A group of engine-component plants needs a shop-floor comparative gauge: a machine that scans a master part, then scans production parts and reports the differences. It will stand in machining cells, where parts now wait for a distant measuring room. Work must travel automatically between a loading place in front of the gauge and the measuring position.

The plants buy under one framework tender and accept each unit on site. Their fitters must be able to change wearing parts with hand tools. The cell's fence guards the loading area. A latching stop must be reachable from outside it. After a stop or power cut, the probe must stay where it is.

The gauge carries the plants' scanning probe (25 mm diameter, M10 x 1 mount, 0.1 kg) and changes styli without an operator.

| Need | Target or limit |
|---|---|
| Volume | 200 a year |
| Measuring space | 300 mm diameter x 150 mm high |
| Comparison uncertainty | ±2 µm |
| Probe travel | 500 mm/s, 2 m/s² |
| Workpiece and fixture | 225 N, anywhere on the fixture grid |
| Fixture grid | M6 at 12.5 mm pitch, 250 x 250 mm |
| Transfer | fixture wholly in front of the machine, 4 s at most |
| Stored styli | at least 5 |
| Space, all motion included | 1,200 long x 1,000 wide x 1,150 mm high |
| Mass without workpiece | 40 kg at most |
| Supply | 24 V DC, 160 W |
| Surroundings | 10 to 40 °C, chips, coolant drips |
| Openings at moving parts | ISO 13857 |

---

## What ±2 µm leaves room for

Comparison with a master cancels every error that stays the same. What remains is play, friction, flexing that varies and temperature. A 300 mm aluminium part grows 300 × 23×10⁻⁶ = 6.9 µm per kelvin, so master and part must be well within 0.3 K of each other. The mechanism therefore needs preloaded joints, light moving parts and scales close to the motion.

## Choosing the motion, the drive and the frame

| Choice | Option | At the brief's limits | Result |
|---|---|---|---|
| Motion | Gantry | A 500 mm beam of 60 x 60 x 4 aluminium box weighs 1.2 kg before its carriages | Rejected: each axis must carry the next |
| | Motor-driven swinging arms | On a 175 mm arm, 1 µm is 5.7 µrad, and the arm's bending is not measured | Rejected |
| | Three length-measured struts, three passive arms | Scales read the struts directly | Chosen |
| Strut drive | Screw, 10 mm lead | 3,000 rev/min at 500 mm/s; run-out shakes the strut at 10 Hz while scanning at 100 mm/s | Rejected |
| | Friction capstan | Smooth, and can slip in a crash | Chosen |
| Frame | Four posts, 22 x 3 tube, 507 mm | 4 × 12EI/L³ = 210 N/mm; 10 N moves the head 48 µm | Rejected |
| | Six leaning legs, same tube | EA/L = 22,000 N/mm in the longest leg | Chosen |

The front legs leave more than 50 mm on each side of a 305 mm fixture plate, so work passes straight out.

## Driving a strut

Each strut is a hardened 15 x 10 mm tube with a 1.3 mm wall. It slides through a drive hung in a two-axis gimbal. A 10 mm capstan moves it, and a readhead near the gimbal reads its scale to 0.2 µm.

Arm springs carry most of the weight. I estimate that a strut still has to hold 10 N at most. Accelerating at 2 m/s² adds about 6 N, much of it for the motor's own rotor.

| Per strut | Working | Force |
|---|---|---|
| Needed | 10 + 6 | 16 N |
| Motor without belt | 40 mN m / 5 mm | 8 N, too little |
| Motor with 16:60 belt | 40 × 3.75 / 5, less 10% | 27 N |
| Capstan grip | 330 N × 0.10 | 33 N |
| Brake | 30 × 3.75 / 5 | 22 N |

Fourteen disc springs press the pinch roller with 350 N. It sits 5 mm from the capstan's level, so 350 × 89/94 = 331 N reaches the capstan and 19 N the upper roller. The spring plug screws home against its head, so nobody sets this force. The current limit also stands at 33 N, so oil on a strut can make it slip. Position is still read from the strut itself.

Wave springs of 30 N take the play out of the gimbal bearings, where a strut pushes 17 N axially at most. At the platform, 8 mm balls turn in bronze cones.

## Keeping the platform level

Each arm carries two rods, 350 mm between pivots and 50 mm apart. The stylus ball hangs 119 mm below the strut balls. If one rod of a pair shifts by 1 µm against the other, the tip moves 119/50 = 2.4 µm. That is why wave washers preload the bearings of the hinges, cross shafts and rod forks.

The arms are bent channels with a floor welded in, because an open channel twists easily. I estimate about 1 µm of lost motion at the stylus from friction and twist, still to be tested.

## Bringing the work back to the same place

A lead screw moves the carriage 400 mm on two preloaded rails. The plate's inner edge then stands 7.5 mm beyond the front pads of the base and 5 mm beyond its front corners. With 225 N of work about 28 kg moves. Reaching 150 mm/s in 0.2 s takes 21 N, and breaking free of the docking magnet 50 N, against 100 N rated.

At the measuring end the magnet holds the carriage against a screw tip, with the motor off. The fixture plate rests on three balls in vees that point at its centre, so it can grow without shifting. With 225 N on a grid corner, one ball loses 92 N. The three 130 N hold-down springs, each 14 mm beside its ball, press that ball down with 115 N and keep it seated.

## Pieces at 200 a year

| Pieces | Material | Process and what it asks |
|---|---|---|
| Base, top casting | aluminium A356 | Sand cast; 6 mm walls, draft, raised pads so that little is milled |
| Legs, leg ends | aluminium 6061-T6 | Sawn tube; turned |
| Drive chassis, lids, gimbal rings, bearing blocks, brackets, platform | aluminium 6061-T6 | Milled; related bores in few set-ups |
| Struts | stainless 420 | Sawn tube, hardened, four faces ground |
| Capstans, ball studs, dock anvil, plate seats | stainless 420 | Turned, hardened; all but the seats ground |
| Arms, arm floors | aluminium 5052-H32 | Laser-cut, bent, welded; then milled and reamed |
| Rod forks | aluminium 7075-T6 | Turned, milled; bonded to carbon tubes |
| Ball seats and retainers; followers | phosphor bronze; PTFE | Turned |
| Drive covers, arm caps, hoods, rack ports; knobs | ABS; TPU | Injection moulded; 600 to 1,200 of each a year |
| Slide beam | aluminium 6063-T6 | Extruded; rail seats milled in one set-up |
| Table | mild steel S235 | Laser-cut, drilled |
| Saddle, slide ends, fixture plate | aluminium 6061-T6 | Milled |

Motors, brakes, belts, bearings, readheads, scales, rails, disc and wave springs and the probe are bought.

## Leads and stopping

Two looms climb the rear legs to a board under the head. Each drive has a loop of slack lead. The probe's lead follows one rod and runs through its arm.

A latching stop sits on the slide's outer end. From outside it could be reached only if the fence crossed its box in the 31.5 mm between the plate's outer edge and the button, and behind 30 mm squares ISO 13857 asks 120 mm. A second stop, packed with 5 m of lead, is therefore screwed to the fence and plugs into the first one's box. The two are in series, so the drives stay dead until it is plugged in. Either cuts drive power and the brakes close. Their 22 N exceeds the 10 N left on a strut, yet a hand can still push the platform clear.

## Assembly and service

The base gets its feet, slide, fixture and stylus rack first. Drives and arms are built on the bench and hung in the top casting, followed by rods, platform, struts and probe. The head is lowered on to the legs. Their ball ends set in epoxy while a jig holds them, so clamping does not strain the frame.

For service, the belt lies under a cover with two screws. To change wipers, the fitter slackens the spring plug, peels off the strut's rubber buffer, unscrews the ball stud and draws the strut out upward. The lower wiper also needs both drive covers off.

## Check against the brief

The model that follows does not yet have the enclosure asked for below, which holds up its release. Of the stop on the fence it has only the socket: that stop is bought complete and packed loose.

| Target | Verdict |
|---|---|
| 200 a year | Met by the processes chosen |
| 300 x 150 mm | Met by calculation, barely: with the 2 mm stylus ball just clear of the plate at the bottom, struts need 193.2 to 492 mm of their 193 to 507; their buffers stop them only at 190, which leaves 3 mm for tolerances |
| ±2 µm | To be tested; arm twist, friction and temperature are the main risks. The test by which the plants accept each unit on site still has to be written |
| 500 mm/s, 2 m/s² | Met by calculation: 16 N of 27 N; at 500 mm/s the motor turns at 3,580 rev/min, where 40 mN m is 15 W of its 20 W |
| 225 N | Met by calculation: about 22 N of hold-down remains at the worst ball |
| Fixture grid | Met: 21 x 21 M6 holes |
| Transfer | Time met by calculation: 400/150 + 0.2 = 2.9 s; motor torque at 1,125 rev/min to be tested. Place met by calculation: the base's front corners, beside the plate, end at 242 mm, 5 mm behind its inner edge at 247.5; corners 17 mm fuller would reach 11 mm past it. For the transfer the controller parks the probe high at the front, where the front arm ends 11 mm behind the plate; elsewhere that arm or the front struts can overhang it. The model parks the platform at 410 mm, with the stylus ball 135 mm above the plate, which suits the work shown; for work 150 mm high it must park at 430 mm, where the ball clears the work by 5 mm and the arm ends further back |
| Stored styli | Met: 6. For changes without an operator the reach is met by calculation, as the outermost ports ask 499 mm of the struts' 507; release and pick-up are to be tested |
| Probe mount | Met: M10 x 1 |
| Space | To be checked with the enclosure: about 1,082 x 895 x 1,040 mm with struts moving, which leaves it 52 mm on each side |
| Mass | To be checked with the enclosure: 33 kg by estimate without it. Its back, sides and top come to about 3 m², or 7.2 kg in 2 mm polycarbonate, so they must be lighter than that |
| 24 V, 160 W | To be tested: motors and brakes take 148.5 W at their limits, leaving 11.5 W for electronics |
| 10 to 40 °C, chips, drips | To be tested; wipers, cover strip and drains are fitted |
| ISO 13857 | Missed at the top casting's windows, where a hand can reach the moving struts, and between the legs, where it can reach arms, rods and platform. An enclosure screwed to the base must close the back, sides and top but end behind the plate's loading place, open only to the fenced area there; its fit in the space and the 7 kg left has to be worked out. Met at the belt covers, which are moulded closed: their face is only 4 mm from the pulley, and slots over 4 mm wide would ask 10 mm. Met at the slide's 4 mm slits; the cell's fence must guard the plate's path and the front struts, which lean out over it |
| Stop, probe stays put | Holding the probe met by calculation; stopping time to be tested. Stop's place met by the second stop: it sits on the fence, and its 5 m of lead let the fence stand the 120 mm back from the plate that ordinary mesh asks |
| Hand-tool service | Met for belts, wipers and rod joints, with one larger spare: rod pins and leg joints are bonded. Legs do not wear; platform, rods and arm tips are stocked as one bonded spare, which comes off by three ball studs and twelve tip screws once the probe and its lead are out. Bearings in hinges, gimbals and drives are pressed in; how a fitter changes them with a drift or hand puller has to be worked out |

design.py (build123d, millimetres) builds the pieces and their assembly, and ends with product, the parts list, where each made piece names the folder of its shop programs. Part 1 of 5:

FILE: design.py
"""Parallel-kinematic shop-floor gauge with transfer slide: three friction-driven struts place a probe, three arm-and-rod linkages keep it level."""
import functools
import math
from collections import defaultdict, namedtuple

from build123d import *

# A set of like holes. kind: drill, tap, ream, seat (bored, flat floor), pilot (reamed, flat floor), flat (counterbore), sink (90 deg) or ball; way: into the metal
Holes = namedtuple("Holes", "kind d depth way mouths through pitch", defaults=(False, None))
PITCH = {2: 0.4, 2.5: 0.45, 3: 0.5, 4: 0.7, 5: 0.8, 6: 1, 8: 1.25, 10: 1.5, 16: 2}  # ISO metric coarse
CLEAR = {2: 2.4, 3: 3.4, 4: 4.5, 5: 5.5, 6: 6.6}  # ISO 273 medium
SINK = {3: 6.8, 4: 9, 5: 11.2, 6: 13.5}  # for ISO 10642 heads
LEAD_IN, M3_RELIEF, M4_RELIEF, M6_RELIEF = 0.3, 1.2, 1.4, 1.5
EDGE_BREAK = 0.4  # on cut edges that a hand meets
UP, DOWN, EAST, WEST, NORTH, SOUTH = (0, 0, 1), (0, 0, -1), (1, 0, 0), (-1, 0, 0), (0, 1, 0), (0, -1, 0)
SIDES = (1, -1)

# Axes
LOBES, ARMS = (60, 180, 300), (0, 120, 240)
GIMBAL_R, GIMBAL_Z = 224, 627
HINGE_R, HINGE_Z = 70, 655
ARM_LENGTH, ROD_LENGTH, ROD_Y = 175, 350, 25
SHAFT_R = 27  # the platform's cross shafts
BALL_R, BALL_Z, BALL_LEAN = 12, 19, 37  # the struts' ball centres on the platform
STRUT_LENGTH = 590  # ball centre to knob centre
STRUT_MIN, STRUT_MAX = 193, 507  # gimbal centre to ball centre
PLATFORM_AT = (50, 100, 320)
TRANSFER_STROKE = 400

# Base: half outlines (x, y, corner radius) at the deck and at the rim
BASE_TOP, BASE_RIM, BASE_WALL, BASE_EDGE = 100, 16, 6, 11
BASE_DECK = [(-258, -118, 70), (-320, -182, 45), (-316, -252, 52), (-238, -280, 70), (-130, -237, 200), (95, -237, 110), (160, -270, 40), (216, -266, 28), (238, -222, 24), (225, -160, 70)]
BASE_FOOT = [(-264, -116, 66), (-328, -180, 50), (-322, -257, 57), (-238, -286, 75), (-128, -243, 195), (90, -243, 105), (160, -276, 45), (224, -272, 28), (244, -222, 16), (232, -152, 66)]  # the front corners stay behind the plate in its loading place
BASE_LIFTS = [((145, 212), 50, 16), ((-262, 226), 160, 22)]  # the rim rises toward each corner: start, bearing, slope
RECESS_Z, RECESS_X, RECESS_HALF, RECESS_BLEND = 86, 5, 164, 4
POCKET_HALF, POCKET_Y, DRAIN_Y, DRAIN_D = 58, 202, 180, 16
RIB_X, RIB_Y, RIB_T, RIB_Z = (-165, -55, 125), (-112, 112), 5, 44
PAD_Z, PAD_D, PAD_TOP_D = 102, 26, 28
FEET = [(x, s * y) for x, y in ((150, 232), (-226, 168)) for s in SIDES]
FOOT_BOSS_Z, FOOT_BOSS_D = 24, 20
WELLS, WELL_D, WELL_Z = FEET[2:], 22, 88  # in the deck, over the rear feet
SOLE_SCREWS, BEAM_SCREWS = ([(x, y) for x in RIB_X[1:] for y in ys] for ys in (RIB_Y, (-34, 34)))
PILLARS = SOLE_SCREWS + BEAM_SCREWS  # the inner four carry the slide's beam
PILLAR_SEAT, PILLAR_D = 88, 20
RACK_R, PAD_UNDER = 225, 84
RACK_FOOT_PINS, RACK_HEAD_PINS = ([(-RACK_R, s * y) for s in SIDES] for y in (9, 6))  # dowels at both ends of the rack's post
FRONT_PAD_Y, FRONT_PAD = 110, (60, 16, 8)
SIDE_LUG_X, SIDE_LUG_Y, SIDE_LUG_Z = (-122, -22, 78), 236, 11  # tapped lugs for an enclosure
SIDE_LUG_H = 14  # inside the wall they end just over their threads
PORT_Z, SOCKET_Y, GLAND_Y = 48, (-22, 22), (-75, 75)  # in the back wall
SLIDE_LEAD_AT, SLIDE_LEAD_D, DUCT_LEAD_D = (-142, 40), 16, 6
BOARD_T = 1.6
BASE_BOARD, BASE_BOARD_AT, BASE_BOARD_PITCH = (72, 96), (-209, 58, 78), (62, 86)
BASE_PLUGS = {"supply": (-16, 41), "data": (-31, -9), "analogue": (-31, 13), "power loom": (29, 26), "signal loom": (30, -4), "stop": (14, 42), "motor": (10, -42), "home": (-10, -42), "encoder": (30, -24)}

# Legs: ball ends bonded into sockets and clamped by discs
LEG_D, LEG_WALL, LEG_BALL, LEG_SHOULDER, LEG_SPIGOT = 22, 3, 16, 29, 25
BALL_SUNK, CLAMP_D, CLAMP_T, CLAMP_REACH = 3, 30, 4, 20
CLAMP_GAP, HEEL_R, HEEL_PIN = 0.5, 7.5, (4, 10)  # a disc bridges from its balls to a heel pin, clear of the pad
TOP_PAD_Z = 603
LEG_FEET = {"front": (181, 212), "diagonal": (-244, 224), "rear": (-276, 208)}
LEG_HEADS = {"front": (60, 290, -2), "diagonal": (60, 272, 21), "rear": (180, 284, -14)}  # lobe, radius, across
FRONT_CLAMP_BEARING = 20

# Top casting: rows along a lobe (radius, roof height, half width of the roof, half width at SKIRT_Z)
TOP_WALL, TOP_EDGE, SKIRT_Z = 6, 11, 555
LOBE_ROWS = [(0, 662, 50, 80), (60, 666, 50, 84), (110, 676, 50, 91), (155, 684, 48, 98), (194, 687, 47, 100), (228, 668, 46, 97), (264, 648, 40, 92),
             (296, 646, 29, 84), (318, 645, 23, 72), (330, 633, 21, 61), (346, 603, 18, 44)]
SKIRT_RIM = [(-10, 605), (80, 612), (135, 621), (200, 611), (235, 603), (264, 586), (292, 570), (306, 567), (316, 577), (326, 595), (338, 618), (352, 646)]  # it arches over the drives' covers
WINDOW = [(203, -35, 8), (244, -35, 30), (286, -18, 10), (286, 18, 10), (244, 35, 30), (203, 35, 8)]
WINDOW_SILL = [(259, 628), (290, 646)]  # the strut leans over it
WINDOW_BLEND, COLLAR_Z = 3, 665
BLOCK_PAD_Z = 638
LEG_PAD = [(261, -34, 8), (298, -34, 14), (320, -16, 12), (320, 16, 12), (298, 34, 14), (261, 34, 8)]
HUB_Z, HUB_T, HUB_R, NOSE_R = 648, 12, 58, 260
CAST_STOCK = 2.5
NOTCH_R, NOTCH_HALF = 50, 33
EYE_R, EYE_Z, EYE_BOSS = 165, 689, 23
HEAD_BOARD, HEAD_BOARD_AT, HEAD_BOARD_PITCH = (62, 76), (-104, 0, 660), (52, 66)
HEAD_PLUGS = {"power loom": (-22.5, -20), "signal loom": (-26, 18.5), "drive 2": (-26, -2), "drive 1": (14, -22), "drive 3": (14, 22), "probe": (22, 0)}
MOUNT_X, MOUNT_Y, MOUNT_EYE = (118, 38), 14, 4  # the probe lead inside arm 2
LOOM_D, DRIVE_LEAD_D, LEAD_D = 7, 3.5, 3
CLAMP_TAB, HUB_CLAMP_R, BOARD_CLAMP_X, LOOM_CLAMP_AT = 2, 50, -147, (-268, 50)  # cable clamps under the casting

# Gimbal
BRG_D, BRG_OD, BRG_W, BRG_RING = 5, 11, 5, 6.9  # ball bearing 685
BRG_SEAT = BRG_OD - 0.01  # M7
PIVOT_PILOT, PIVOT_THREAD, PIVOT_BEARING, PIVOT_HEAD = 4, 6, 8, (8, 2.5)  # a pivot's journal runs on into a reamed pilot and bottoms there
PIVOT_SPRING = (7.8, 5.1, 1.8)  # under one head of each pair: 30 N draws both inner rings toward the lips behind the outer ones, where a strut pushes 17 N along the axis at most
PIVOT_SHOULDER = PIVOT_BEARING + PIVOT_SPRING[2]
RING_X, RING_Y, RING_T, RING_OPENING = 29, 34, 14, 22
BLOCK_Y, BLOCK_T, BLOCK_LENGTH, BLOCK_DROP, BLOCK_SCREW_X = 35, 12, 34, 9, 12
BLOCK_DOWEL_X, BLOCK_DOWEL, BLOCK_SLOT = 7, (3, 10), (3.4, 3.02)  # two locate each block: one in a reamed hole, the other slips into a slot that points at it

# Strut drive: z along the strut from the gimbal centre, x outward, y toward the belt
STRUT_W, STRUT_T, STRUT_WALL, STRUT_CORNER, STRUT_STOCK = 15, 10, 1.3, 2.5, 0.5  # a hardened tube of 16 x 11, ground straight on its four faces; the rollers' tracks reach over its walls
CHASSIS_X, CHASSIS_Y, CHANNEL_X, CHANNEL_Y = 21, 13, 8.5, 6.5
CHASSIS_TOP, CHASSIS_END, CHASSIS_BACK = 10, -128, -45
CAPSTAN_D, CAPSTAN_Z = 10, -112
CAPSTAN_X, ROLLER_X = (STRUT_W + CAPSTAN_D) / 2, (STRUT_W + BRG_OD) / 2
CAPSTAN_OD, CAPSTAN_RING, CAPSTAN_BOSS = 16, 8.5, 12  # ball bearing 625
PINCH_OD, PINCH_W, PINCH_PIN, PINCH_SHIM = 16, 7.8, 7, 0.2  # needle track roller RSTO5
ROLLER_Z, PINCH_X, PINCH_Z = -18, -(STRUT_W + PINCH_OD) / 2, CAPSTAN_Z + 5  # the offset keeps 19 N on the upper roller
CAPSTAN_FLOAT, ROLLER_FLOAT = 0.2, 0.4  # end play of the capstan and of the upper roller's stack, so that the lid always seats
CAPSTAN_SHOULDER, ROLLER_SPACER = CHANNEL_Y - CAPSTAN_FLOAT / 2, CHANNEL_Y - (BRG_W + ROLLER_FLOAT) / 2
SIDE_OD, SIDE_W, SIDE_RING, SIDE_PIN = 9, 4, 5.6, (4, 24)  # ball bearing 684: two fixed rollers on the strut's back
SIDE_X, SIDE_Y, SIDE_Z, DRIFT_D = 5, (STRUT_T + SIDE_OD) / 2, (-3, -97), 3.5  # a drift reaches each axle from behind
SIDE_SHIM, SIDE_FLOAT = (6, 4, 0.5), 0.1  # a shim on both sides of each side roller's inner ring locates it in its window
SPRUNG_OD, SPRUNG_W, SPRUNG_RING, SPRUNG_PIN = 13, 5, 6.9, (4, 12)  # ball bearing 624: it runs beside the scale, and holds the strut on those two
SPRUNG_X, SPRUNG_Y, SPRUNG_Z = 6.2, -(STRUT_T + SPRUNG_OD) / 2, -78
# That roller's axle bends the leaf by 0.5, which gives 100 N: it takes 72 N sideways at the nip to lift the strut, and a skewed pinch roller steers with 35
LEAF_T, LEAF_HALF, LEAF_SCREWS = 0.8, 8.5, [(SPRUNG_X + s * 4.5, SPRUNG_Z + 14) for s in SIDES]
PINION_TEETH, PULLEY_TEETH, BELT_PITCH, BELT_CENTRES, BELT_Y, BELT_W = 16, 60, 2, 60.4, 15.5, 6  # GT2 belt, 200 long
MOTOR_X, MOTOR_D, MOTOR_L, MOTOR_PILOT, MOTOR_PCD = -27, 32, 22, 12, 22
BRAKE_D, BRAKE_L = 20, 14  # spring-applied, on the motor's back
MOTOR_SHIFT, MOTOR_SCREW_SUNK = 0.5, 2  # the motor shifts in its holes to tension the belt
MOTOR_Z = CAPSTAN_Z + math.sqrt(BELT_CENTRES ** 2 - (CAPSTAN_X - MOTOR_X) ** 2)
YOKE_BACK, YOKE_HALF, YOKE_SLOT = -28, 9, 8.5
PINCH_SPRING, PINCH_FITTED, PINCH_PORT = (8, 3.2), 7.75, 14  # 14 disc springs, 9.8 free, on the mandrel of a plug; screwed home through the covers, it leaves them at 350 N
PINCH_THREAD, PINCH_HEAD, MANDREL = 10, (13, 2.5), (3, 10.5)  # M10 x 1
READHEAD, READHEAD_Z, READHEAD_EARS = (12.7, 20.5), -31, (10, 7)
LID_SCREWS, COVER_SCREWS, LID_DOWEL = [(15, -28), (-15, -28), (15, -92), (-20, -121)], [(14.5, -54), (-36, -119)], (-36, -92)
DRIVE_BOARD, DRIVE_BOARD_AT, DRIVE_BOARD_HOLES, BOARD_SPACER = (46, 38), (-4, -106), [(-18, 14), (6, -14.5)], 3
DRIVE_PLUGS = {"hall": (-9.3, 15.6), "lead": (3.2, 13.8), "readhead": (15.8, 15.6), "motor": (-17.8, 0.2)}
GUIDE_T, GUIDE_SCREW, GUIDE_PLAY, WIPER, WIPER_SQUEEZE = 5, (17.5, 7.5), 0.5, (22, 17, 2), 0.4
COVER = [(25, -43, 7), (-50, -43, 22), (-50, -131, 10), (-26, -139, 20), (38.5, -139, 25), (38.5, -96, 24), (25, -80, 16)]
COVER_Y, COVER_WALL, COVER_EDGE, DRAFT = 26.5, 2, 5, 1.5
COVER_BOSS, COVER_BOSS_Y = 26, 32.5  # over the brake
COVER_HUB = (16, 1)  # over the capstan's end
LEAD_GRIP = (-17, -37.5)  # the screw of the clip that holds the drive's cable on the lid
READHEAD_LEAD_Y = -15

# Strut ends
STUD_BALL, STUD_NECK, STUD_R, STUD_LENGTH, STUD_THREAD = 8, 3.2, 3.25, 22, 9
PLUG_FLANGE, PLUG_SPIGOT, PLUG_LEAD, PLUG_CORNER = 2, 12, 1, 1.5
KNOB_D, KNOB_NECK, KNOB_DROP, KNOB_TOP = 37, 23, 28, 13
TUBE_LENGTH = STRUT_LENGTH - KNOB_DROP - STUD_LENGTH - 2 * PLUG_FLANGE
SCALE_W, SCALE_T, SCALE_FROM, SCALE_LENGTH, SCALE_CLAMP = 6, 0.2, 100, 440, (0.6, 12)  # its applicator runs along the strut's ground edge and lays it within 0.1; the sprung roller keeps 0.65 away
BUFFER_TO, BUFFER_T, BUFFER_WALL = 51, 8, 3  # it meets the drive's covers at a length of 190, and the knob meets the guide at 547

# Constraint arm: x along it from the hinge, z toward its back
ARM_HALF, ARM_BACK, ARM_T, ARM_BEND, ARM_ROOT, ARM_END, ARM_SKIRT = 30, 35, 3, 8, -8, 183, 8
ARM_KEEL, ARM_KNEES = -10, (62, 128)
ARM_SIDE = [(ARM_ROOT, 24, 0), (ARM_ROOT, 16, 0), (-12, ARM_KEEL, 9), (ARM_KNEES[0], ARM_KEEL, 30), (ARM_KNEES[1], ARM_SKIRT, 30), (ARM_END, ARM_SKIRT, 0), (ARM_END, 24, 0)]
ARM_FLOOR_X, ARM_FLOOR_T, ARM_FLOOR_BEND = (20, 143), 2, 3  # welded in, it closes the channel against twist
ANCHOR, ANCHOR_D, SPRING_PIN = (2, 22), 3, (150, 21)  # counterbalance
BALANCE_SPRING = dict(wire=1.4, outer=13, active_coils=40, free_length=79)  # wound without initial tension; 37 to 61 N
ARM_BUFFER, ARM_BUFFER_X = (10, 15), -31  # the arm's root comes down on it before the rods can fold
Flanged = namedtuple("Flanged", "bore outside width flange flange_t proud ring")  # a ball bearing whose inner ring may stand proud on both sides
MF85, F682 = Flanged(5, 8, 2.5, 9.2, 0.6, 0.4, 6.2), Flanged(2, 5, 2.3, 6.1, 0.6, 0.3, 2.9)
F625 = Flanged(5, 16, 5, 18, 1, 0, 8.5)  # at the hinge: its static rating is 670 N, and a push of 50 N on the arm's tip asks 215
HINGE_HEAD, BARREL_HALF = 5.5, 10.5
SMALL_SEAT, SHIM_T = MF85.outside - 0.01, 0.5  # a shim, or a wave washer as fitted
LUG_HALF, LUG_WALL = 15, 6.5
TIP_FROM, TIP_TOP, TIP_BAR, TIP_SCREW_X, TIP_SCREW_Z, CAP_SCREW_Y = 163, 24, 10, (168, 178), 16, 10
TIP_SEAT, TIP_LEAD = ARM_HALF - ARM_T + 0.4, 0.5  # milled into the arm's flanks after bending
CAP_DEPTH = 15
HOOD_FROM, HOOD_TO, HOOD_HALF, HOOD_HEIGHT, HOOD_SCREW = -8, 26, 11, 15, 3
BRACKET_TAIL, BRACKET_SCREW_R, BRACKET_DOWEL_R, BRACKET_FOOT, BRACKET_SLOT, EAR_HALF = 15, 41, 24, 8, 8.5, 14
BRACKET_SCREW_Y = 10
SHAFT_HALF, SHAFT_FLAT, SHAFT_FLAT_FROM = 28, 2.5, 18.3
CLIP_Y = LUG_HALF + MF85.flange_t + MF85.proud + SHIM_T
ROD_D, ROD_BORE = 6, 4
FORK_D, FORK_FLATS, FORK_TIP, FORK_HEAD, FORK_THROAT, FORK_SHOULDER, FORK_SPIGOT = 9.4, 6.7, 4, 3.5, 7, 12, 10

# Platform and probe
PLATFORM_TOP, PLATFORM_UNDER, PLATFORM_IN, STALK_TOP, STALK_HALF, CORNER_R, CORNER_D = 6, -9, 19.5, -5, 4.5, 46, 13
DOME_R, DOME_SCREW_R, DOME_LEAD = 22, 16, 3.5
DOME_FACE_SCREW, DOME_LAMPS, DOME_LAMP_D = 45, (20, 8), 2  # degrees up from the dome's centre, and to either side
SOCKET_THREAD, SOCKET_FLOOR, SEAT_RIM, SEAT_TOP, RETAINER_TOP = 16, -6.3, -3.2, -2.2, 3.4  # M16 x 1, from the ball's centre
BALL_SPRING, BALL_SPRING_Z = (12.3, 9.7, 1.2), 0.5  # a wave spring, 2.4 free: 7 N on the follower, where a strut pulls 4.5 at most
PROBE_D, PROBE_BODY, PROBE_MODULE, PROBE_HOLDER, STYLUS_L = 25, 34, 26, 10, 21
MAGNET_D, MAGNET_T = 6, 2  # in the module's face

# Stylus rack
RACK_Z, RACK_T, RACK_HALF, RACK_SPAN, RACK_POST_D = 216, 10, 18, 32, 18
RACK_BOSS, RACK_RECESS = (28, 56, 6), (16, 5)
PORT_ANGLES, PORT_HEIGHT, PORT_WALL, PORT_SCREW_Y, PORT_RIDGE = (-27, -17, -7, 7, 17, 27), 15, 2.2, 9, (22.5, 6, 26, 6)  # ridge: place, length, width, height
# A port's fork enters the stylus holder's neck and keeps it down by its lower collar as the probe rises; the upper collar then drops into a recess
DOCK_R, PORT_SLOT, PORT_RECESS, HOLDER_COLLAR, HOLDER_NECK = 186, 12.6, (18.5, 0.7), (18, 2), (12, 3.2)

# Transfer slide
SOLE_X, SOLE_HALF, SOLE_Z, SOLE_T = (-80, 160), 137, 109, 8
BEAM_FROM, BEAM_TO, BEAM_HALF, BEAM_H, BEAM_FLOOR, BEAM_CHANNEL = SOLE_X[0], 530, 54, 27, 5, 42
BEAM_STOCK, BEAM_LEDGE, BEAM_GUTTER = 1, 6.5, (13, 4.5)  # sole and top are faced; the rails' seats are milled into the ledges, whose edges align the rails
BEAM_Z = SOLE_Z + SOLE_T
BEAM_GROOVES, BEAM_PORT, BEAM_DUCT = (7, 14, 21), (47.5, 7), (6.6, 12, 18)  # duct: width, height, its middle over the sole
BEAM_DRAIN_X, BEAM_DRAIN_Y, BEAM_DRAIN_D = (200, 340, 480), (-35, 0, 35), 4
SLIDE_LEG_X, SLIDE_LEG_D = 517, 25
END_T, STRIP_T, STRIP_SCREW_Y, SLIT = 10, 3, 44, 4  # the strip roofs the whole beam; the slit under each edge admits no finger (ISO 13857)
END_Z = (BEAM_Z - 10, BEAM_Z + BEAM_H + SLIT)
RAIL_Y, RAIL_HALF, RAIL_FROM, RAIL_LENGTH, RAIL_PITCH, RAIL_END = 20, 6, -75, 545, 25, 10  # MGN12
RAIL_HOLE_X = range(RAIL_FROM + RAIL_END, RAIL_FROM + RAIL_LENGTH, RAIL_PITCH)
SLIDE_BUFFER, SLIDE_BUFFERS = (10, 15), [(s * 31, BEAM_Z + 24) for s in SIDES]  # the saddle meets them 4 past its stroke, with the runners still on the rails
STANDOFF_FLATS, STANDOFF_L, STANDOFF_THREAD = 8, 55, 8  # M4, male and female: they carry those buffers on the outer end
SCREW_Z, SCREW_FLOAT, NEMA_17 = BEAM_Z + 11, 2, 31
SADDLE_HALF, SADDLE_Z, SADDLE_TOP, SADDLE_BODY = 56, BEAM_Z + 18, BEAM_Z + 35, 41
SADDLE_WING, SADDLE_WEB, SADDLE_WALL = BEAM_Z + BEAM_H + 0.5, END_Z[1] - 1, (56, 63)  # its wings reach out through the slits, to the walls that carry the table
RUNNER_X, RUNNER_PITCH, NUT_PITCH, TABLE_SCREW_X = 33, 20, 16, (-48, -16, 16, 48)
HOME_AT, HOME_LENGTH, HOME_GAP = (31, BEAM_Z + 23), 50, 1
END_STOP_AT = (-HOME_AT[0], HOME_AT[1] - 1)  # while the work is gauged, a magnet on this screw draws the saddle's anvil against its tip with 50 N
ANVIL, ANVIL_SPIGOT, DOCK_MAGNET, DOCK_GAP = (16, 3), (4, 6), (16, 5, 7), 0.1
STOP_SCREW_Y, FINGER_GAP = 16, 30  # between the stop station and the plate that runs out over it
TABLE_T, SEAT_D, SEAT_H, SEAT_SPIGOT, REST_H, SEAT_BALL = 8, 14, 4.5, (10, 8), 5.5, 8  # the spigot's two flats aim the vee
SEAT_OUT, SEAT_FRONT, HOLD_ASIDE = 140, 70, 14  # in the plate's margin
SEATS = [(-SEAT_OUT, 0), *((SEAT_FRONT, s * SEAT_OUT) for s in SIDES)]
HOLDS = [(-SEAT_OUT, HOLD_ASIDE), *((SEAT_FRONT - HOLD_ASIDE, s * SEAT_OUT) for s in SIDES)]
HOLD_SLEEVE, HOLD_SPRING = (6, 4.2, 11), (12.5, 6.2, 1.7)  # 130 N beside each ball; 225 N on a corner of the grid takes 90 off one
RESTS, REST_NOSE = [(-SEAT_OUT, s * 60) for s in SIDES], (10, 4, 6)  # 0.5 under the plate; their noses lead it on to the vees, one way round only
PLATE, PLATE_T, PLATE_TOP, PLATE_EDGE, GRID, GRID_PITCH, GRID_SINK = 305, 8, 174, 1, 21, 12.5, 7
SEAT_BALL_Z = PLATE_TOP - PLATE_T + 0.5

# Fixture; posts in grid steps
POST_D, POST_STUD, SHORT_POST, LONG_POST = 12, 8, 30, 58
CLAMP_POST, CLAMP_ROD = (9, 44), (4, 45)
STATOR_AT, STATOR_POSTS, STATOR_CLAMPS, STATOR_H = (-3, -70), [(-3, -6), (0, -8), (0, -3), (2, -6)], [(-5, -8), (2, -10), (5, -5)], 33
RING_AT, RING_D, RING_H = (2.5 * GRID_PITCH, 5.5 * GRID_PITCH), (116, 96), 5
RING_NEST, RING_POSTS, RING_CLAMPS = [(6, 9), (-1, 9)], [(0, 2)], [(7, 10), (-2, 10), (-2, 2)]  # a post under each finger; the ring is pushed against the pips of two
PIP_D, PIP_H = 7.7, 4
FINGER_REACH, FINGER_T, UNLOAD = 26, 9, 70


def tight(d):
    """The reamer for a ground pin that is pressed in."""
    return round(d - (0.03 if d > 3 else 0.02), 2)


def polar(r, angle, z=0, across=0):
    return Vector(r, across, z).rotate(Axis.Z, angle)


def corners_of(points):
    """Each corner with the unit ways toward the one before and the one after."""
    flat = [Vector(p[0], p[1]) for p in points]
    return [(b, (a - b).normalized(), (c - b).normalized(), p[2] if len(p) > 2 else 0) for a, b, c, p in zip(flat[-1:] + flat, flat, flat[1:] + flat, points)]


def outline(points):
    """A flat face through corners (x, y) or (x, y, radius)."""
    stops = []
    for b, u, v, r in corners_of(points):
        half = math.radians(u.get_angle(v)) / 2
        stops.append((b + u * (r / math.tan(half)), b + (u + v).normalized() * (r / math.sin(half) - r), b + v * (r / math.tan(half))) if r else (b,))
    edges = []
    for here, there in zip(stops, stops[1:] + stops):
        if len(here) == 3:
            edges.append(Edge.make_three_point_arc(*here))
        if (there[0] - here[-1]).length > 1e-6:
            edges.append(Edge.make_line(here[-1], there[0]))
    face = Face(Wire(edges))
    return face if face.normal_at().Z > 0 else -face


def inset(points, d):
    """The corners of an anticlockwise outline, moved in by d."""
    moved = []
    for b, u, v, r in corners_of(points):
        way = 1 if v.cross(u).Z > 0 else -1
        p = b + (u + v).normalized() * (way * d / math.sin(math.radians(u.get_angle(v)) / 2))
        moved.append((p.X, p.Y, max(r - way * d, 0.5) if r else 0))
    return moved


def oblong(x0, x1, y0, y1, r=0):
    return [(x0, y0, r), (x1, y0, r), (x1, y1, r), (x0, y1, r)]


def centred(w, h, r=0, at=(0, 0)):
    return oblong(at[0] - w / 2, at[0] + w / 2, at[1] - h / 2, at[1] + h / 2, r)


def both_sides(half):
    """An outline from its half at -y."""
    return half + [(x, -y, *r) for x, y, *r in half[::-1]]


def disc(d, at=(0, 0)):
    return Pos(*at) * Face(Wire.make_circle(d / 2))


def grid(at, pitch):
    return [(at[0] + i * pitch[0] / 2, at[1] + j * pitch[1] / 2) for i in SIDES for j in SIDES]


def upward(face, z0, z1, mode=Mode.ADD):
    """Extrudes an (x, y) sketch."""
    return extrude(Pos(0, 0, z0) * face, z1 - z0, dir=UP, mode=mode)


def across(face, y0, y1, mode=Mode.ADD):
    """Extrudes an (x, z) sketch."""
    return extrude(Plane.XZ.offset(-y0) * face, y1 - y0, dir=NORTH, mode=mode)


def along(face, x0, x1, mode=Mode.ADD):
    """Extrudes a (y, z) sketch."""
    return extrude(Plane.YZ.offset(x0) * face, x1 - x0, dir=EAST, mode=mode)


def drafted(points, z0, z1, angle, plane=Plane.XY):
    """A prism of that outline at z0, which narrows by the angle toward z1."""
    ends = ((points, z0), (inset(points, abs(z1 - z0) * math.tan(math.radians(angle))), z1))
    return Solid.make_loft([plane * Pos(0, 0, z) * outline(p).outer_wire() for p, z in ends], ruled=True)


def boss(at, d, z0, z1, angle=2, plane=Plane.XY):
    """A round boss of diameter d at z0, which widens by the angle toward z1."""
    return plane * Solid.make_cone(d / 2, d / 2 + abs(z1 - z0) * math.tan(math.radians(angle)), abs(z1 - z0), Plane((*at, z0), z_dir=(0, 0, z1 - z0)))


def section(profile):
    """A half section through (r, z); a third number bends the way to that point round a centre on the axis at that z."""
    edges = []
    for a, b in zip(profile, profile[1:] + profile):
        p, q = Vector(a[0], 0, a[1]), Vector(b[0], 0, b[1])
        if len(b) == 3:
            c = Vector(0, 0, b[2])
            bulge = (p + q - c * 2) if (p + q - c * 2).length > 1e-6 else Vector(1, 0, 0)
            edges.append(Edge.make_three_point_arc(p, c + bulge.normalized() * (q - c).length, q))
        else:
            edges.append(Edge.make_line(p, q))
    return Face(Wire(edges))


def turned(profile, mode=Mode.ADD):
    return revolve(section(profile), Axis.Z, mode=mode)


def core_hole(h):
    """Tap drill and its depth."""
    pitch = h.pitch or PITCH[h.d]
    return round(h.d - pitch + 0.001, 1 if h.d != 2.5 else 2), h.depth + (0 if h.through else 2 * pitch)


def lead_in(h):
    return LEAD_IN if h.d > 2.5 else LEAD_IN / 2


def hole_profile(h):
    r = h.d / 2
    if h.kind == "sink":
        return [(0, 0), (r, 0), (0, r)]
    if h.kind == "ball":
        return [(0, 0), (r + LEAD_IN, 0), (r, LEAD_IN), (r, h.depth), (0, h.depth + r, h.depth)]
    if h.kind == "tap" and not h.through:
        core, deep = core_hole(h)
        return [(0, 0), (r, 0), (r, h.depth), (core / 2, h.depth), (core / 2, deep), (0, deep)]
    if h.kind in ("ream", "seat", "pilot"):
        return [(0, 0), (r + lead_in(h), 0), (r, lead_in(h)), (r, h.depth), (0, h.depth)]
    return [(0, 0), (r, 0), (r, h.depth), (0, h.depth)]


def drill(sets):
    tools = [(h, Solid.revolve(section(hole_profile(h)), 360, Axis.Z)) for h in sets]
    if tools:
        add([Plane(m, z_dir=h.way).location * tool for h, tool in tools for m in h.mouths], mode=Mode.SUBTRACT)


def sunk_for(screw, depth, way, mouths):
    """Through holes for countersunk screws."""
    return [Holes("drill", CLEAR[screw], depth, way, mouths, True), Holes("sink", SINK[screw], 0, way, mouths)]


def broken(holes):
    """A set of holes, and a countersink that breaks the edge of each mouth."""
    return [holes, Holes("sink", holes.d + 2 * LEAD_IN, 0, holes.way, holes.mouths)]


def at_z(points, z):
    return [(p[0], p[1], z) for p in points]


def at_y(points, y):
    return [(x, y, z) for x, z in points]


def at_x(points, x):
    return [(x, y, z) for y, z in points]


def shell_form(rim, crown, height, edge, wall, plane=Plane.XY):
    """A moulded cup from its rim's outline up to its crown's: the outer form and the room inside."""
    forms, top = [], abs(height)
    for d in (0, wall):
        upper = [[u + (v - u) * (top - d) / top for u, v in zip(a, b)] for a, b in zip(rim, crown)]
        lid = plane * Pos(0, 0, math.copysign(top - d, height))
        body = Solid.make_loft([plane * outline(inset(rim, d)).outer_wire(), lid * outline(inset(upper, d)).outer_wire()], ruled=True)
        forms.append(body.fillet(edge - d, body.faces().sort_by(Axis((0, 0, 0), plane.z_dir * height))[-1].edges()))
    return forms


def make_moulding(form):
    with BuildPart() as moulding:
        add(form[0])
        add(form[1], mode=Mode.SUBTRACT)
    return moulding.part


def make_plate(points, thickness, holes=(), z=0, edge=0):
    with BuildPart() as plate:
        upward(outline(points), z, z + thickness)
        if edge:
            chamfer(plate.faces().filter_by(Plane.XY).edges(), edge)
        drill(holes)
    return plate.part


# ---------------------------------------------------------------- frame

def leg_ends(kind, side):
    """The centres of a leg's lower and upper ball."""
    (x, y), (lobe, r, t) = LEG_FEET[kind], LEG_HEADS[kind]
    head = polar(r, lobe, TOP_PAD_Z + BALL_SUNK, t)
    return Vector(x, side * y, PAD_Z - BALL_SUNK), Vector(head.X, side * head.Y, head.Z)


def clamp_between(a, b, z):
    """Where a clamp disc reaches two balls, on their outer side."""
    middle, aside = (a + b) / 2, (b - a).cross(Vector(UP)).normalized() * math.sqrt(CLAMP_REACH ** 2 - (b - a).length ** 2 / 4)
    p = max(middle + aside, middle - aside, key=lambda v: v.length)
    return p.X, p.Y, z


LEGS = {(kind, side): leg_ends(kind, side) for kind in LEG_FEET for side in SIDES}
BASE_CLAMPS = [clamp_between(LEGS["rear", s][0], LEGS["diagonal", s][0], PAD_Z) for s in SIDES] + \
              [tuple(LEGS["front", s][0] + polar(CLAMP_REACH, s * FRONT_CLAMP_BEARING, BALL_SUNK)) for s in SIDES]
TOP_PAIRS = [(LEGS["front", s][1], LEGS["diagonal", s][1]) for s in SIDES] + [(LEGS["rear", 1][1], LEGS["rear", -1][1])]
TOP_CLAMPS = [clamp_between(a, b, TOP_PAD_Z) for a, b in TOP_PAIRS]
BASE_AWAY, TOP_AWAY = ([(Vector(p[:2]) - Vector(ball.X, ball.Y)).normalized() for p, ball in zip(clamps, balls)] for clamps, balls in (  # from the balls to their disc
    (BASE_CLAMPS, [(LEGS["rear", s][0] + LEGS["diagonal", s][0]) / 2 for s in SIDES] + [LEGS["front", s][0] for s in SIDES]), (TOP_CLAMPS, [(a + b) / 2 for a, b in TOP_PAIRS])))
BASE_HEELS, TOP_HEELS = ([tuple(Vector(p) + way * HEEL_R) for p, way in zip(*pair)] for pair in ((BASE_CLAMPS, BASE_AWAY), (TOP_CLAMPS, TOP_AWAY)))
BASE_SOCKETS = [(a.X, a.Y, PAD_Z) for a, _ in LEGS.values()]
BACK_SLOPE = (BASE_DECK[0][0] - BASE_FOOT[0][0]) / (BASE_TOP - BASE_RIM)
BACK_IN = tuple(Vector(1, 0, -BACK_SLOPE).normalized())
BACK_X = BASE_FOOT[0][0] + (PORT_Z - BASE_RIM) * BACK_SLOPE
BACK_PORTS = {y: (BACK_X, y, PORT_Z) for y in SOCKET_Y + GLAND_Y}
FRONT_PAD_X = BASE_FOOT[-1][0] + FRONT_PAD[2]
SIDE_LUGS = [(x, s * SIDE_LUG_Y) for x in SIDE_LUG_X for s in SIDES]
CORNER_DRAINS = grid((RECESS_X, 0), (2 * RECESS_HALF - 30, 2 * RECESS_HALF - 30))
BASE_HOLES = [
    Holes("ball", LEG_BALL, BALL_SUNK, DOWN, BASE_SOCKETS),
    Holes("tap", 5, 12, DOWN, BASE_CLAMPS),
    Holes("ream", tight(HEEL_PIN[0]), HEEL_PIN[1] - CLAMP_GAP, DOWN, BASE_HEELS),
    Holes("tap", 6, 13, DOWN, at_z(PILLARS, PILLAR_SEAT)),
    Holes("drill", CLEAR[6], PAD_Z - PAD_UNDER, DOWN, [(-RACK_R, 0, PAD_Z)], True),
    Holes("ream", tight(4), 7, DOWN, at_z(RACK_FOOT_PINS, PAD_Z)),
    *broken(Holes("flat", WELL_D, BASE_TOP - WELL_Z, DOWN, at_z(WELLS, BASE_TOP))),
    *broken(Holes("drill", DRAIN_D, BASE_WALL, DOWN, [(RECESS_X, s * DRAIN_Y, RECESS_Z) for s in SIDES], True)),
    *broken(Holes("drill", CLEAR[6], BASE_WALL, DOWN, at_z(CORNER_DRAINS, RECESS_Z), True)),
    Holes("drill", SLIDE_LEAD_D, BASE_WALL, DOWN, at_z([SLIDE_LEAD_AT], RECESS_Z), True),
    Holes("tap", 10, 26, UP, at_z(FEET, FOOT_BOSS_Z)),
    Holes("tap", 3, 7, UP, at_z(grid(BASE_BOARD_AT, BASE_BOARD_PITCH), BASE_BOARD_AT[2])),
    Holes("tap", 4, 8, UP, at_z(SIDE_LUGS, SIDE_LUG_Z)),
    Holes("tap", 16, BASE_WALL + 0.1, BACK_IN, list(BACK_PORTS.values()), True, 1.5),
    *broken(Holes("tap", 4, 7, WEST, [(FRONT_PAD_X, s * FRONT_PAD_Y + k * 17, BASE_RIM + FRONT_PAD[1] / 2) for s in SIDES for k in (-1, 0, 1)]))]


def base_body(wall):
    """The base's outer form, or with a wall the room inside it."""
    deck, foot = inset(both_sides(BASE_DECK), wall), inset(both_sides(BASE_FOOT), wall)
    level = lambda z: Pos(0, 0, z) * outline([[u + (v - u) * (z - BASE_RIM) / (BASE_TOP - BASE_RIM) for u, v in zip(a, b)] for a, b in zip(foot, deck)]).outer_wire()
    body = Solid.make_loft([level(BASE_RIM - wall), level(BASE_TOP - wall)], ruled=True)
    return body.fillet(BASE_EDGE - wall, body.faces().sort_by(Axis.Z)[-1].edges())


RECESS = both_sides([(RECESS_X - RECESS_HALF, -RECESS_HALF, 10), (RECESS_X - POCKET_HALF, -RECESS_HALF, 8), (RECESS_X - POCKET_HALF, -POCKET_Y, 12),
                     (RECESS_X + POCKET_HALF, -POCKET_Y, 12), (RECESS_X + POCKET_HALF, -RECESS_HALF, 8), (RECESS_X + RECESS_HALF, -RECESS_HALF, 10)])
DRAFT_OF_PADS = 2 * math.tan(math.radians(10))
BASE_PADS = BASE_SOCKETS + BASE_CLAMPS + [(-RACK_R, 0, PAD_Z)]


def base_skin():
    with BuildPart() as skin:
        add(base_body(0))
        add(drafted(RECESS, RECESS_Z, BASE_TOP + 1, -3), mode=Mode.SUBTRACT)
        floor, deck = skin.faces().filter_by(Plane.XY).sort_by(Axis.Z)[-2:]
        fillet(floor.edges() + deck.inner_wires()[0].edges(), RECESS_BLEND)
    return skin.part


def base_room():
    rib = lambda c: outline([(c - RIB_T / 2 + 0.5, RIB_Z), (c + RIB_T / 2 - 0.5, RIB_Z), (c + RIB_T / 2 + 0.6, BASE_TOP), (c - RIB_T / 2 - 0.6, BASE_TOP)])
    with BuildPart() as room:
        add(base_body(BASE_WALL))
        add(drafted(inset(RECESS, -BASE_WALL), RECESS_Z - BASE_WALL, BASE_TOP, -3), mode=Mode.SUBTRACT)
        add([Solid.extrude(Plane.XZ.offset(-PLATE) * rib(x), Vector(0, -2 * PLATE, 0)) for x in RIB_X] +
            [Solid.extrude(Plane.YZ.offset(PLATE) * rib(y), Vector(-3 * PLATE, 0, 0)) for y in RIB_Y], mode=Mode.SUBTRACT)
    return room.part


def base_lifts():
    return [Pos(x, s * y, BASE_RIM) * Rot(0, 0, s * bearing) * Rot(0, -slope, 0) * Solid.make_box(140, 300, 60, Plane((-10, -150, -60))) for (x, y), bearing, slope in BASE_LIFTS for s in SIDES]


def base_bosses(stock=0):
    """Stock lies on the faces that are milled."""
    under_deck, under_floor = BASE_TOP - 1, RECESS_Z - 1
    return [*(boss(p[:2], PAD_D - 2, PAD_UNDER, under_deck - 1, 4) for p in BASE_PADS), *(boss(p[:2], PAD_TOP_D - stock * DRAFT_OF_PADS, PAD_Z + stock, under_deck, 10) for p in BASE_PADS),
            *(boss(p, PILLAR_D - 4, RECESS_Z - 18, under_floor - 1, 4) for p in PILLARS), *(boss(p, PILLAR_D + 2 - stock * DRAFT_OF_PADS, PILLAR_SEAT + stock, under_floor, 10) for p in PILLARS),
            *(boss(p, FOOT_BOSS_D, FOOT_BOSS_Z - stock, under_deck - 2, 1.5) for p in FEET), *(boss(p, WELL_D + 8, WELL_Z - BASE_WALL, under_deck - 1, 4) for p in WELLS),
            *(boss(p, 8, BASE_BOARD_AT[2], under_deck - 2, 3) for p in grid(BASE_BOARD_AT, BASE_BOARD_PITCH)),
            *(boss(p, 10, SIDE_LUG_Z, SIDE_LUG_Z + SIDE_LUG_H, 1.5) for p in SIDE_LUGS),
            *(drafted(centred(12, FRONT_PAD[0], 3, (FRONT_PAD_X - 6, s * FRONT_PAD_Y)), BASE_RIM, BASE_RIM + FRONT_PAD[1], 1) for s in SIDES)]


def make_base():
    with BuildPart() as base:
        add(base_skin())
        add([base_room(), *base_lifts()], mode=Mode.SUBTRACT)
        add(base_bosses())
        chamfer(base.faces().filter_by(Plane.XY).group_by(Axis.Z)[-1].edges(), EDGE_BREAK)
        drill(BASE_HOLES)
    return base.part


def even_rows(rows, step=14):
    """Rows at even steps on curves that pass through the given ones without overshoot."""
    rates = [[(v - u) / (b[0] - a[0]) for u, v in zip(a, b)] for a, b in zip(rows, rows[1:])]
    slopes = [rates[0], *([2 * p * q / (p + q) if p * q > 0 else 0 for p, q in zip(a, b)] for a, b in zip(rates, rates[1:])), rates[-1]]
    count, out = round((rows[-1][0] - rows[0][0]) / step), []
    for i in range(count + 1):
        x = rows[0][0] + (rows[-1][0] - rows[0][0]) * i / count
        k = max(j for j in range(len(rows) - 1) if rows[j][0] <= x)
        h = rows[k + 1][0] - rows[k][0]
        t = (x - rows[k][0]) / h
        out.append([(1 + 2 * t) * (1 - t) ** 2 * a + t * (1 - t) ** 2 * h * p + t * t * (3 - 2 * t) * b + t * t * (t - 1) * h * q for a, b, p, q in zip(rows[k], rows[k + 1], slopes[k], slopes[k + 1])])
    return out


LOBE_KNOTS = [s * k for s, half in ((-1, (120, 86, 62, 48, 40, 33, 26, 20, 11, 0)), (1, (11, 20, 26, 33, 40, 48, 62, 86, 120))) for k in half]


def lobe_body(wall):
    """A lobe's outer form, or with a wall the room inside it."""
    rows, wires = even_rows(LOBE_ROWS), []
    for k, (x, top, roof, skirt) in enumerate(rows):
        a, b = rows[max(k - 1, 0)], rows[min(k + 1, len(rows) - 1)]
        fall, narrowing, flare = (b[1] - a[1]) / (b[0] - a[0]), (b[3] - a[3]) / (b[0] - a[0]), (skirt - roof) / (top - SKIRT_Z)
        z0, z1 = SKIRT_Z - 2 * wall, top - wall * math.hypot(1, fall)
        half = lambda z: skirt - flare * (z - SKIRT_Z) - wall * math.hypot(1, flare, narrowing)
        flank = outline([(0, z0), (half(z0), z0), (half(z1), z1, TOP_EDGE - wall), (0, z1)]).edges().filter_by(GeomType.CIRCLE)[0]
        low, high = sorted((flank @ 0, flank @ 1), key=lambda p: p.Y)
        foot, crown = Vector(half(z0), z0), Vector(0, z1)
        right = [foot + (low - foot) * f for f in (0, 0.45, 0.75, 0.91, 1)] + [flank @ 0.5] + [high + (crown - high) * f for f in (0, 0.22, 0.55)]
        arch = Edge.make_spline([Vector(x, p.X, p.Y) for p in right + [crown]] + [Vector(x, -p.X, p.Y) for p in right[::-1]], parameters=LOBE_KNOTS)
        wires.append(Wire([arch, Edge.make_line(arch @ 1, arch @ 0)]))
    return Solid.make_loft(wires)


def clamp_eye(d):
    """Where a P-clip holds its cable: aside from the screw, and off the face."""
    return d / 2 + 4.5, d / 2 + 1.2


def hanging_clamp(d, x, y, z, turn=0):
    """A P-clip under a face at z, with its cable along x through that point."""
    return Pos(x, y, z) * Rot(0, 0, turn) * Pos(0, clamp_eye(d)[0], 0) * Rot(180, 0, 0)


LEAD_CLAMPS = [hanging_clamp(DRIVE_LEAD_D, BOARD_CLAMP_X, -HEAD_PLUGS["drive 2"][1], HEAD_BOARD_AT[2]) if a == 180 else Rot(0, 0, a) * hanging_clamp(DRIVE_LEAD_D, HUB_CLAMP_R, 0, HUB_Z - HUB_T) for a in LOBES]
LOOM_CLAMPS = [hanging_clamp(LOOM_D, LOOM_CLAMP_AT[0], s * LOOM_CLAMP_AT[1], TOP_PAD_Z + 3, 90 + 90 * s) for s in (-1, 1)]
BLOCK_SCREWS, BLOCK_DOWELS = ([(GIMBAL_R + k * x, s * (BLOCK_Y + BLOCK_T / 2)) for s in SIDES for k in SIDES] for x in (BLOCK_SCREW_X, BLOCK_DOWEL_X))
PAD_DOWELS = [tuple(polar(r, a, BLOCK_PAD_Z, t)) for a in LOBES for r, t in BLOCK_DOWELS]
EYES = [tuple(polar(EYE_R, a, EYE_Z)) for a in LOBES]
TOP_HOLES = [
    Holes("ball", LEG_BALL, BALL_SUNK, UP, [(b.X, b.Y, TOP_PAD_Z) for _, b in LEGS.values()]),
    Holes("tap", 5, 12, UP, TOP_CLAMPS),
    Holes("ream", tight(HEEL_PIN[0]), HEEL_PIN[1] - CLAMP_GAP, UP, TOP_HEELS),
    Holes("tap", 4, 8, UP, [tuple(polar(r, a, BLOCK_PAD_Z, t)) for a in LOBES for r, t in BLOCK_SCREWS]),
    Holes("ream", tight(BLOCK_DOWEL[0]), BLOCK_DOWEL[1] / 2, UP, PAD_DOWELS),
    Holes("tap", 3, 6, UP, at_z(grid(HEAD_BOARD_AT, HEAD_BOARD_PITCH), HEAD_BOARD_AT[2])),
    Holes("tap", 8, EYE_BOSS, DOWN, EYES, True),
    Holes("tap", 4, HUB_T, DOWN, [tuple(polar(BRACKET_SCREW_R, a, HUB_Z, s * BRACKET_SCREW_Y)) for a in ARMS for s in SIDES], True),
    Holes("ream", tight(4), HUB_T, DOWN, [tuple(polar(BRACKET_DOWEL_R, a, HUB_Z)) for a in ARMS], True),
    Holes("tap", 3, 7, UP, [tuple(c.position) for c in LEAD_CLAMPS + LOOM_CLAMPS]),
    Holes("drill", DUCT_LEAD_D, HUB_T, DOWN, [(0, 0, HUB_Z)], True)]


NOTCH = oblong(NOTCH_R, GIMBAL_R, -NOTCH_HALF, NOTCH_HALF, 6)
BLOCK_PAD = centred(BLOCK_LENGTH + 2, 2 * (BLOCK_Y + BLOCK_T + 1), 6, (GIMBAL_R, 0))
OVER_TOP, UNDER_TOP, BEYOND_TOP = EYE_Z + 10, SKIRT_Z - 30, LOBE_ROWS[-1][0] + 10


def lobe_room(stock=0):
    """Stock lies on the faces that are milled."""
    with BuildPart() as room:
        add(lobe_body(TOP_WALL))
        add([Rot(0, 0, s * 60) * drafted(inset(NOTCH, -TOP_WALL), SKIRT_Z - 20, OVER_TOP, -1) for s in SIDES], mode=Mode.SUBTRACT)
        add(boss((0, 0), 2 * (HUB_R + TOP_WALL - 1), HUB_Z - HUB_T, OVER_TOP, 10), mode=Mode.SUBTRACT)
        add(drafted(inset(WINDOW, -TOP_WALL), COLLAR_Z, OVER_TOP, -2), mode=Mode.SUBTRACT)
        add(drafted(centred(BLOCK_LENGTH + 4, 180, 0, (GIMBAL_R, 0)), BLOCK_PAD_Z + 3, OVER_TOP, -2), mode=Mode.SUBTRACT)
        add(drafted(BLOCK_PAD, BLOCK_PAD_Z - stock, OVER_TOP, -2), mode=Mode.SUBTRACT)
        add(drafted(LEG_PAD, TOP_PAD_Z - stock, OVER_TOP, -2), mode=Mode.SUBTRACT)
        add(drafted(oblong(NOSE_R, BEYOND_TOP, -90, 90), TOP_PAD_Z + 3, OVER_TOP, -2), mode=Mode.SUBTRACT)
        add(boss((EYE_R, 0), 18, EYE_Z - EYE_BOSS, OVER_TOP, 4), mode=Mode.SUBTRACT)
    return room.part

def under_rim():
    """What lies below the skirt's rim."""
    rim = Edge.make_spline([Vector(*p) for p in SKIRT_RIM])
    below = [rim @ 1, Vector(SKIRT_RIM[-1][0], UNDER_TOP), Vector(SKIRT_RIM[0][0], UNDER_TOP), rim @ 0]
    return Solid.extrude(Plane.XZ.offset(-BEYOND_TOP) * Face(Wire([rim, *(Edge.make_line(p, q) for p, q in zip(below, below[1:]))])), Vector(0, -2 * BEYOND_TOP, 0))


def lobe_skin(stock=0):
    (r0, z0), (r1, z1) = WINDOW_SILL
    sill = outline([(r0 - 2, TOP_PAD_Z - 10), (r0, z0), (r1, z1), (r1, OVER_TOP), (EYE_R, OVER_TOP), (EYE_R, TOP_PAD_Z - 10)])
    with BuildPart() as lobe:
        add(lobe_body(0))
        add(drafted(WINDOW, TOP_PAD_Z + 10, OVER_TOP, -1.5) & Solid.extrude(Plane.XZ.offset(-BEYOND_TOP) * sill, Vector(0, -2 * BEYOND_TOP, 0)), mode=Mode.SUBTRACT)
        fillet(lobe.faces().sort_by(SortBy.AREA)[-1].inner_wires()[0].edges(), WINDOW_BLEND)
        add([Rot(0, 0, s * 60) * drafted(inset(NOTCH, 0.5), SKIRT_Z - 20, OVER_TOP, -1) for s in SIDES], mode=Mode.SUBTRACT)
        add(boss((0, 0), 2 * HUB_R + 2, HUB_Z + CAST_STOCK, OVER_TOP, 10), mode=Mode.SUBTRACT)
        if not stock:
            upward(disc(2 * HUB_R), HUB_Z, HUB_Z + 2 * CAST_STOCK, Mode.SUBTRACT)
        add(boss((EYE_R, 0), 22, EYE_Z, EYE_Z - 7, 15))
    return lobe.part


def three_lobes(lobe):
    with BuildPart() as third:
        add(lobe)
        upward(outline([(0, 0), tuple(polar(2 * BEYOND_TOP, -60))[:2], tuple(polar(2 * BEYOND_TOP, 60))[:2]]), UNDER_TOP - 1, OVER_TOP, Mode.INTERSECT)
    return [third.part.rotate(Axis.Z, a, transform=True) for a in LOBES]


def board_bosses():
    roof = lambda x: next(r[1] for r in even_rows(LOBE_ROWS, 2) if r[0] > -x)
    return [boss(p, 8, HEAD_BOARD_AT[2], roof(p[0]) - 2.5, 4) for p in grid(HEAD_BOARD_AT, HEAD_BOARD_PITCH) + [tuple(LEAD_CLAMPS[1].position)[:2]]]


def make_top_casting():
    with BuildPart() as lobe:
        add(lobe_skin())
        add(lobe_room(), mode=Mode.SUBTRACT)
        add(under_rim(), mode=Mode.SUBTRACT)
        chamfer(lobe.faces().filter_by(Plane.XY).filter_by_position(Axis.Z, TOP_PAD_Z - 1, TOP_PAD_Z + 1).edges(), EDGE_BREAK)
    with BuildPart() as top:
        add(three_lobes(lobe.part))
        add(board_bosses())
        drill(TOP_HOLES)
    return top.part


def leg_length(kind):
    a, b = LEGS[kind, 1]
    return (b - a).length - 2 * LEG_SHOULDER


def make_tube(d, bore, length):
    with BuildPart() as tube:
        with BuildSketch():
            Circle(d / 2)
            Circle(bore / 2, mode=Mode.SUBTRACT)
        extrude(amount=length)
    return tube.part


def make_leg(kind):
    return make_tube(LEG_D, LEG_D - 2 * LEG_WALL, leg_length(kind))


LEG_BALL_R, LEG_NECK_R, LEG_SPIGOT_R = LEG_BALL / 2 - 0.03, 4, LEG_D / 2 - LEG_WALL - 0.12  # bond lines
LEG_END = [(0, -LEG_BALL_R), (LEG_NECK_R, math.sqrt(LEG_BALL_R ** 2 - LEG_NECK_R ** 2), 0), (LEG_NECK_R, 11), (LEG_D / 2, LEG_SHOULDER - 4), (LEG_D / 2, LEG_SHOULDER),
           (LEG_SPIGOT_R, LEG_SHOULDER), (LEG_SPIGOT_R, LEG_SHOULDER + LEG_SPIGOT - 1), (LEG_SPIGOT_R - 1, LEG_SHOULDER + LEG_SPIGOT), (0, LEG_SHOULDER + LEG_SPIGOT)]
CLAMP_FOOT_R = CLAMP_REACH - LEG_BALL_R * math.sqrt(2) + BALL_SUNK + CLAMP_GAP  # its 45 deg flank bears on the balls
LEG_CLAMP = [(CLEAR[5] / 2, 0), (CLAMP_FOOT_R, 0), (CLAMP_D / 2, CLAMP_D / 2 - CLAMP_FOOT_R), (CLAMP_D / 2, CLAMP_T), (SINK[5] / 2, CLAMP_T), (CLEAR[5] / 2, CLAMP_T - (SINK[5] - CLEAR[5]) / 2)]


def make_turned(profile, holes=()):
    with BuildPart() as piece:
        turned(profile)
        drill(holes)
    return piece.part


def make_leg_end():
    return make_turned(LEG_END)


def make_leg_clamp():
    return make_turned(LEG_CLAMP)


# ---------------------------------------------------------------- gimbal and strut drive

SEAT_LIP, SEAT_BORE = PIVOT_BEARING - BRG_W - 1, 9  # behind a 685's outer ring
PIVOT_R = BRG_D / 2 - 0.005
PIVOT_TIP, PIVOT_NECK = -PIVOT_PILOT - PIVOT_THREAD, -PIVOT_PILOT - M3_RELIEF
PIVOT = [(0, PIVOT_TIP), (1.1, PIVOT_TIP), (1.5, PIVOT_TIP + 0.4), (1.5, PIVOT_NECK), (1.15, PIVOT_NECK), (1.15, -PIVOT_PILOT), (2.3, -PIVOT_PILOT), (2.3, 0.6 - PIVOT_PILOT),
         (PIVOT_R, 0.8 - PIVOT_PILOT), (PIVOT_R, PIVOT_SHOULDER), (PIVOT_HEAD[0] / 2, PIVOT_SHOULDER),
         (PIVOT_HEAD[0] / 2, PIVOT_SHOULDER + PIVOT_HEAD[1]), (0, PIVOT_SHOULDER + PIVOT_HEAD[1])]
PIVOT_SLOT = (1.2, 1.2)


def make_pivot():
    with BuildPart() as pivot:
        turned(PIVOT)
        top = PIVOT_SHOULDER + PIVOT_HEAD[1]
        upward(outline(centred(2 * PIVOT_HEAD[0], PIVOT_SLOT[0])), top - PIVOT_SLOT[1], top, Mode.SUBTRACT)
    return pivot.part


def pivot_holes(wall, way, mouth):
    return Holes("pilot", BRG_D, PIVOT_PILOT, way, [mouth]), Holes("tap", 3, wall, way, [mouth], True)


BLOCK_TOP, BLOCK_DOWEL_DEPTH = BLOCK_PAD_Z - GIMBAL_Z, BLOCK_DOWEL[1] / 2 + 1
BLOCK_HOLE_AT, BLOCK_SLOT_AT = ((s * BLOCK_DOWEL_X, BLOCK_T / 2, BLOCK_TOP) for s in SIDES)
BLOCK_HOLES = [Holes("seat", BRG_SEAT, BLOCK_T - SEAT_LIP, SOUTH, [(0, BLOCK_T, 0)]), Holes("drill", SEAT_BORE, BLOCK_T, SOUTH, [(0, BLOCK_T, 0)], True),
               Holes("drill", CLEAR[4], BLOCK_DROP + BLOCK_TOP, DOWN, [(s * BLOCK_SCREW_X, BLOCK_T / 2, BLOCK_TOP) for s in SIDES], True),
               Holes("ream", BLOCK_DOWEL[0], BLOCK_DOWEL_DEPTH, DOWN, [BLOCK_HOLE_AT])]


def make_bearing_block():
    with BuildPart() as block:
        across(outline(oblong(-BLOCK_LENGTH / 2, BLOCK_LENGTH / 2, -BLOCK_DROP, BLOCK_TOP, 1)), 0, BLOCK_T)
        with BuildSketch(Plane(BLOCK_SLOT_AT)):
            SlotOverall(*BLOCK_SLOT)
        extrude(amount=-BLOCK_DOWEL_DEPTH, mode=Mode.SUBTRACT)
        chamfer(block.faces().sort_by(Axis.Z)[-1].inner_wires()[0].edges(), LEAD_IN)
        drill(BLOCK_HOLES)
    return block.part


RING_HOLES = [h for s in SIDES for h in (Holes("seat", BRG_SEAT, BRG_W, (-s, 0, 0), [(s * RING_X, 0, 0)]), Holes("drill", SEAT_BORE, RING_X - RING_OPENING, (-s, 0, 0), [(s * RING_X, 0, 0)], True),
                                         *pivot_holes(RING_Y - RING_OPENING, (0, -s, 0), (0, s * RING_Y, 0)))]


def make_gimbal_ring():
    with BuildPart() as ring:
        upward(outline(both_sides([(-RING_X, -24, 6), (-10, -RING_Y, 6), (10, -RING_Y, 6), (RING_X, -24, 6)])), -RING_T / 2, RING_T / 2)
        upward(outline(centred(2 * RING_OPENING, 2 * RING_OPENING, 3.5)), -RING_T / 2, RING_T / 2, Mode.SUBTRACT)
        drill(RING_HOLES)
    return ring.part


MOTOR_BAY = (MOTOR_Z - MOTOR_D / 2 - 1.5, -44)
MOTOR_SCREWS = [(MOTOR_X + p.X, MOTOR_Z + p.Y) for p in (polar(MOTOR_PCD / 2, a) for a in (10, 130, 250))]
GUIDE_SCREWS = [(s * GUIDE_SCREW[0], GUIDE_SCREW[1]) for s in SIDES]
FLOOR_T = CHASSIS_Y - CHANNEL_Y
CAPSTAN_SEAT, CAPSTAN_BORE = CAPSTAN_OD - 0.01, CAPSTAN_OD - 3
CHASSIS_FOOT = [(CHASSIS_BACK, CHASSIS_END, 4), (CAPSTAN_X + CAPSTAN_BOSS, CHASSIS_END, 3), (CAPSTAN_X + CAPSTAN_BOSS, CAPSTAN_Z + 5, 6), (CHASSIS_X, CAPSTAN_Z + 11, 5)]
CHASSIS_HOLES = [
    Holes("seat", CAPSTAN_SEAT, BRG_W, NORTH, [(CAPSTAN_X, CHANNEL_Y, CAPSTAN_Z)]),
    Holes("drill", CAPSTAN_BORE, FLOOR_T, NORTH, [(CAPSTAN_X, CHANNEL_Y, CAPSTAN_Z)], True),
    Holes("ream", tight(BRG_D), FLOOR_T, NORTH, [(ROLLER_X, CHANNEL_Y, ROLLER_Z)], True),
    Holes("drill", MOTOR_PILOT + 3 * MOTOR_SHIFT, FLOOR_T, NORTH, [(MOTOR_X, CHANNEL_Y, MOTOR_Z)], True),
    Holes("ream", tight(3), CHASSIS_Y + CHANNEL_Y, NORTH, at_y([LID_DOWEL], -CHANNEL_Y), True),
    Holes("tap", 3, 7, NORTH, at_y(LID_SCREWS, -CHANNEL_Y)),
    Holes("tap", 3, CHASSIS_Y + CHANNEL_Y, NORTH, at_y(COVER_SCREWS, -CHANNEL_Y), True),
    Holes("drill", 3 + 2 * MOTOR_SHIFT, FLOOR_T, SOUTH, at_y(MOTOR_SCREWS, CHASSIS_Y), True), Holes("flat", 7, MOTOR_SCREW_SUNK, SOUTH, at_y(MOTOR_SCREWS, CHASSIS_Y)),
    *(h for s in SIDES for h in pivot_holes(CHASSIS_X - CHANNEL_X, (-s, 0, 0), (s * CHASSIS_X, 0, 0))),
    Holes("ream", tight(SIDE_PIN[0]), SIDE_PIN[1] + 1, WEST, [(CHASSIS_X, SIDE_Y, z) for z in SIDE_Z]),
    *(Holes("drill", DRIFT_D, CHASSIS_X - SIDE_PIN[1] - x, EAST, [(x, SIDE_Y, z)], True) for x, z in zip((-CHASSIS_X, CHASSIS_BACK), SIDE_Z)),
    Holes("tap", 3, 6, DOWN, at_z(GUIDE_SCREWS, CHASSIS_TOP)), Holes("tap", 3, 6, UP, at_z(GUIDE_SCREWS, CHASSIS_END)),
    Holes("tap", PINCH_THREAD, YOKE_BACK - 2.5 - CHASSIS_BACK, EAST, [(CHASSIS_BACK, 0, PINCH_Z)], True, 1)]
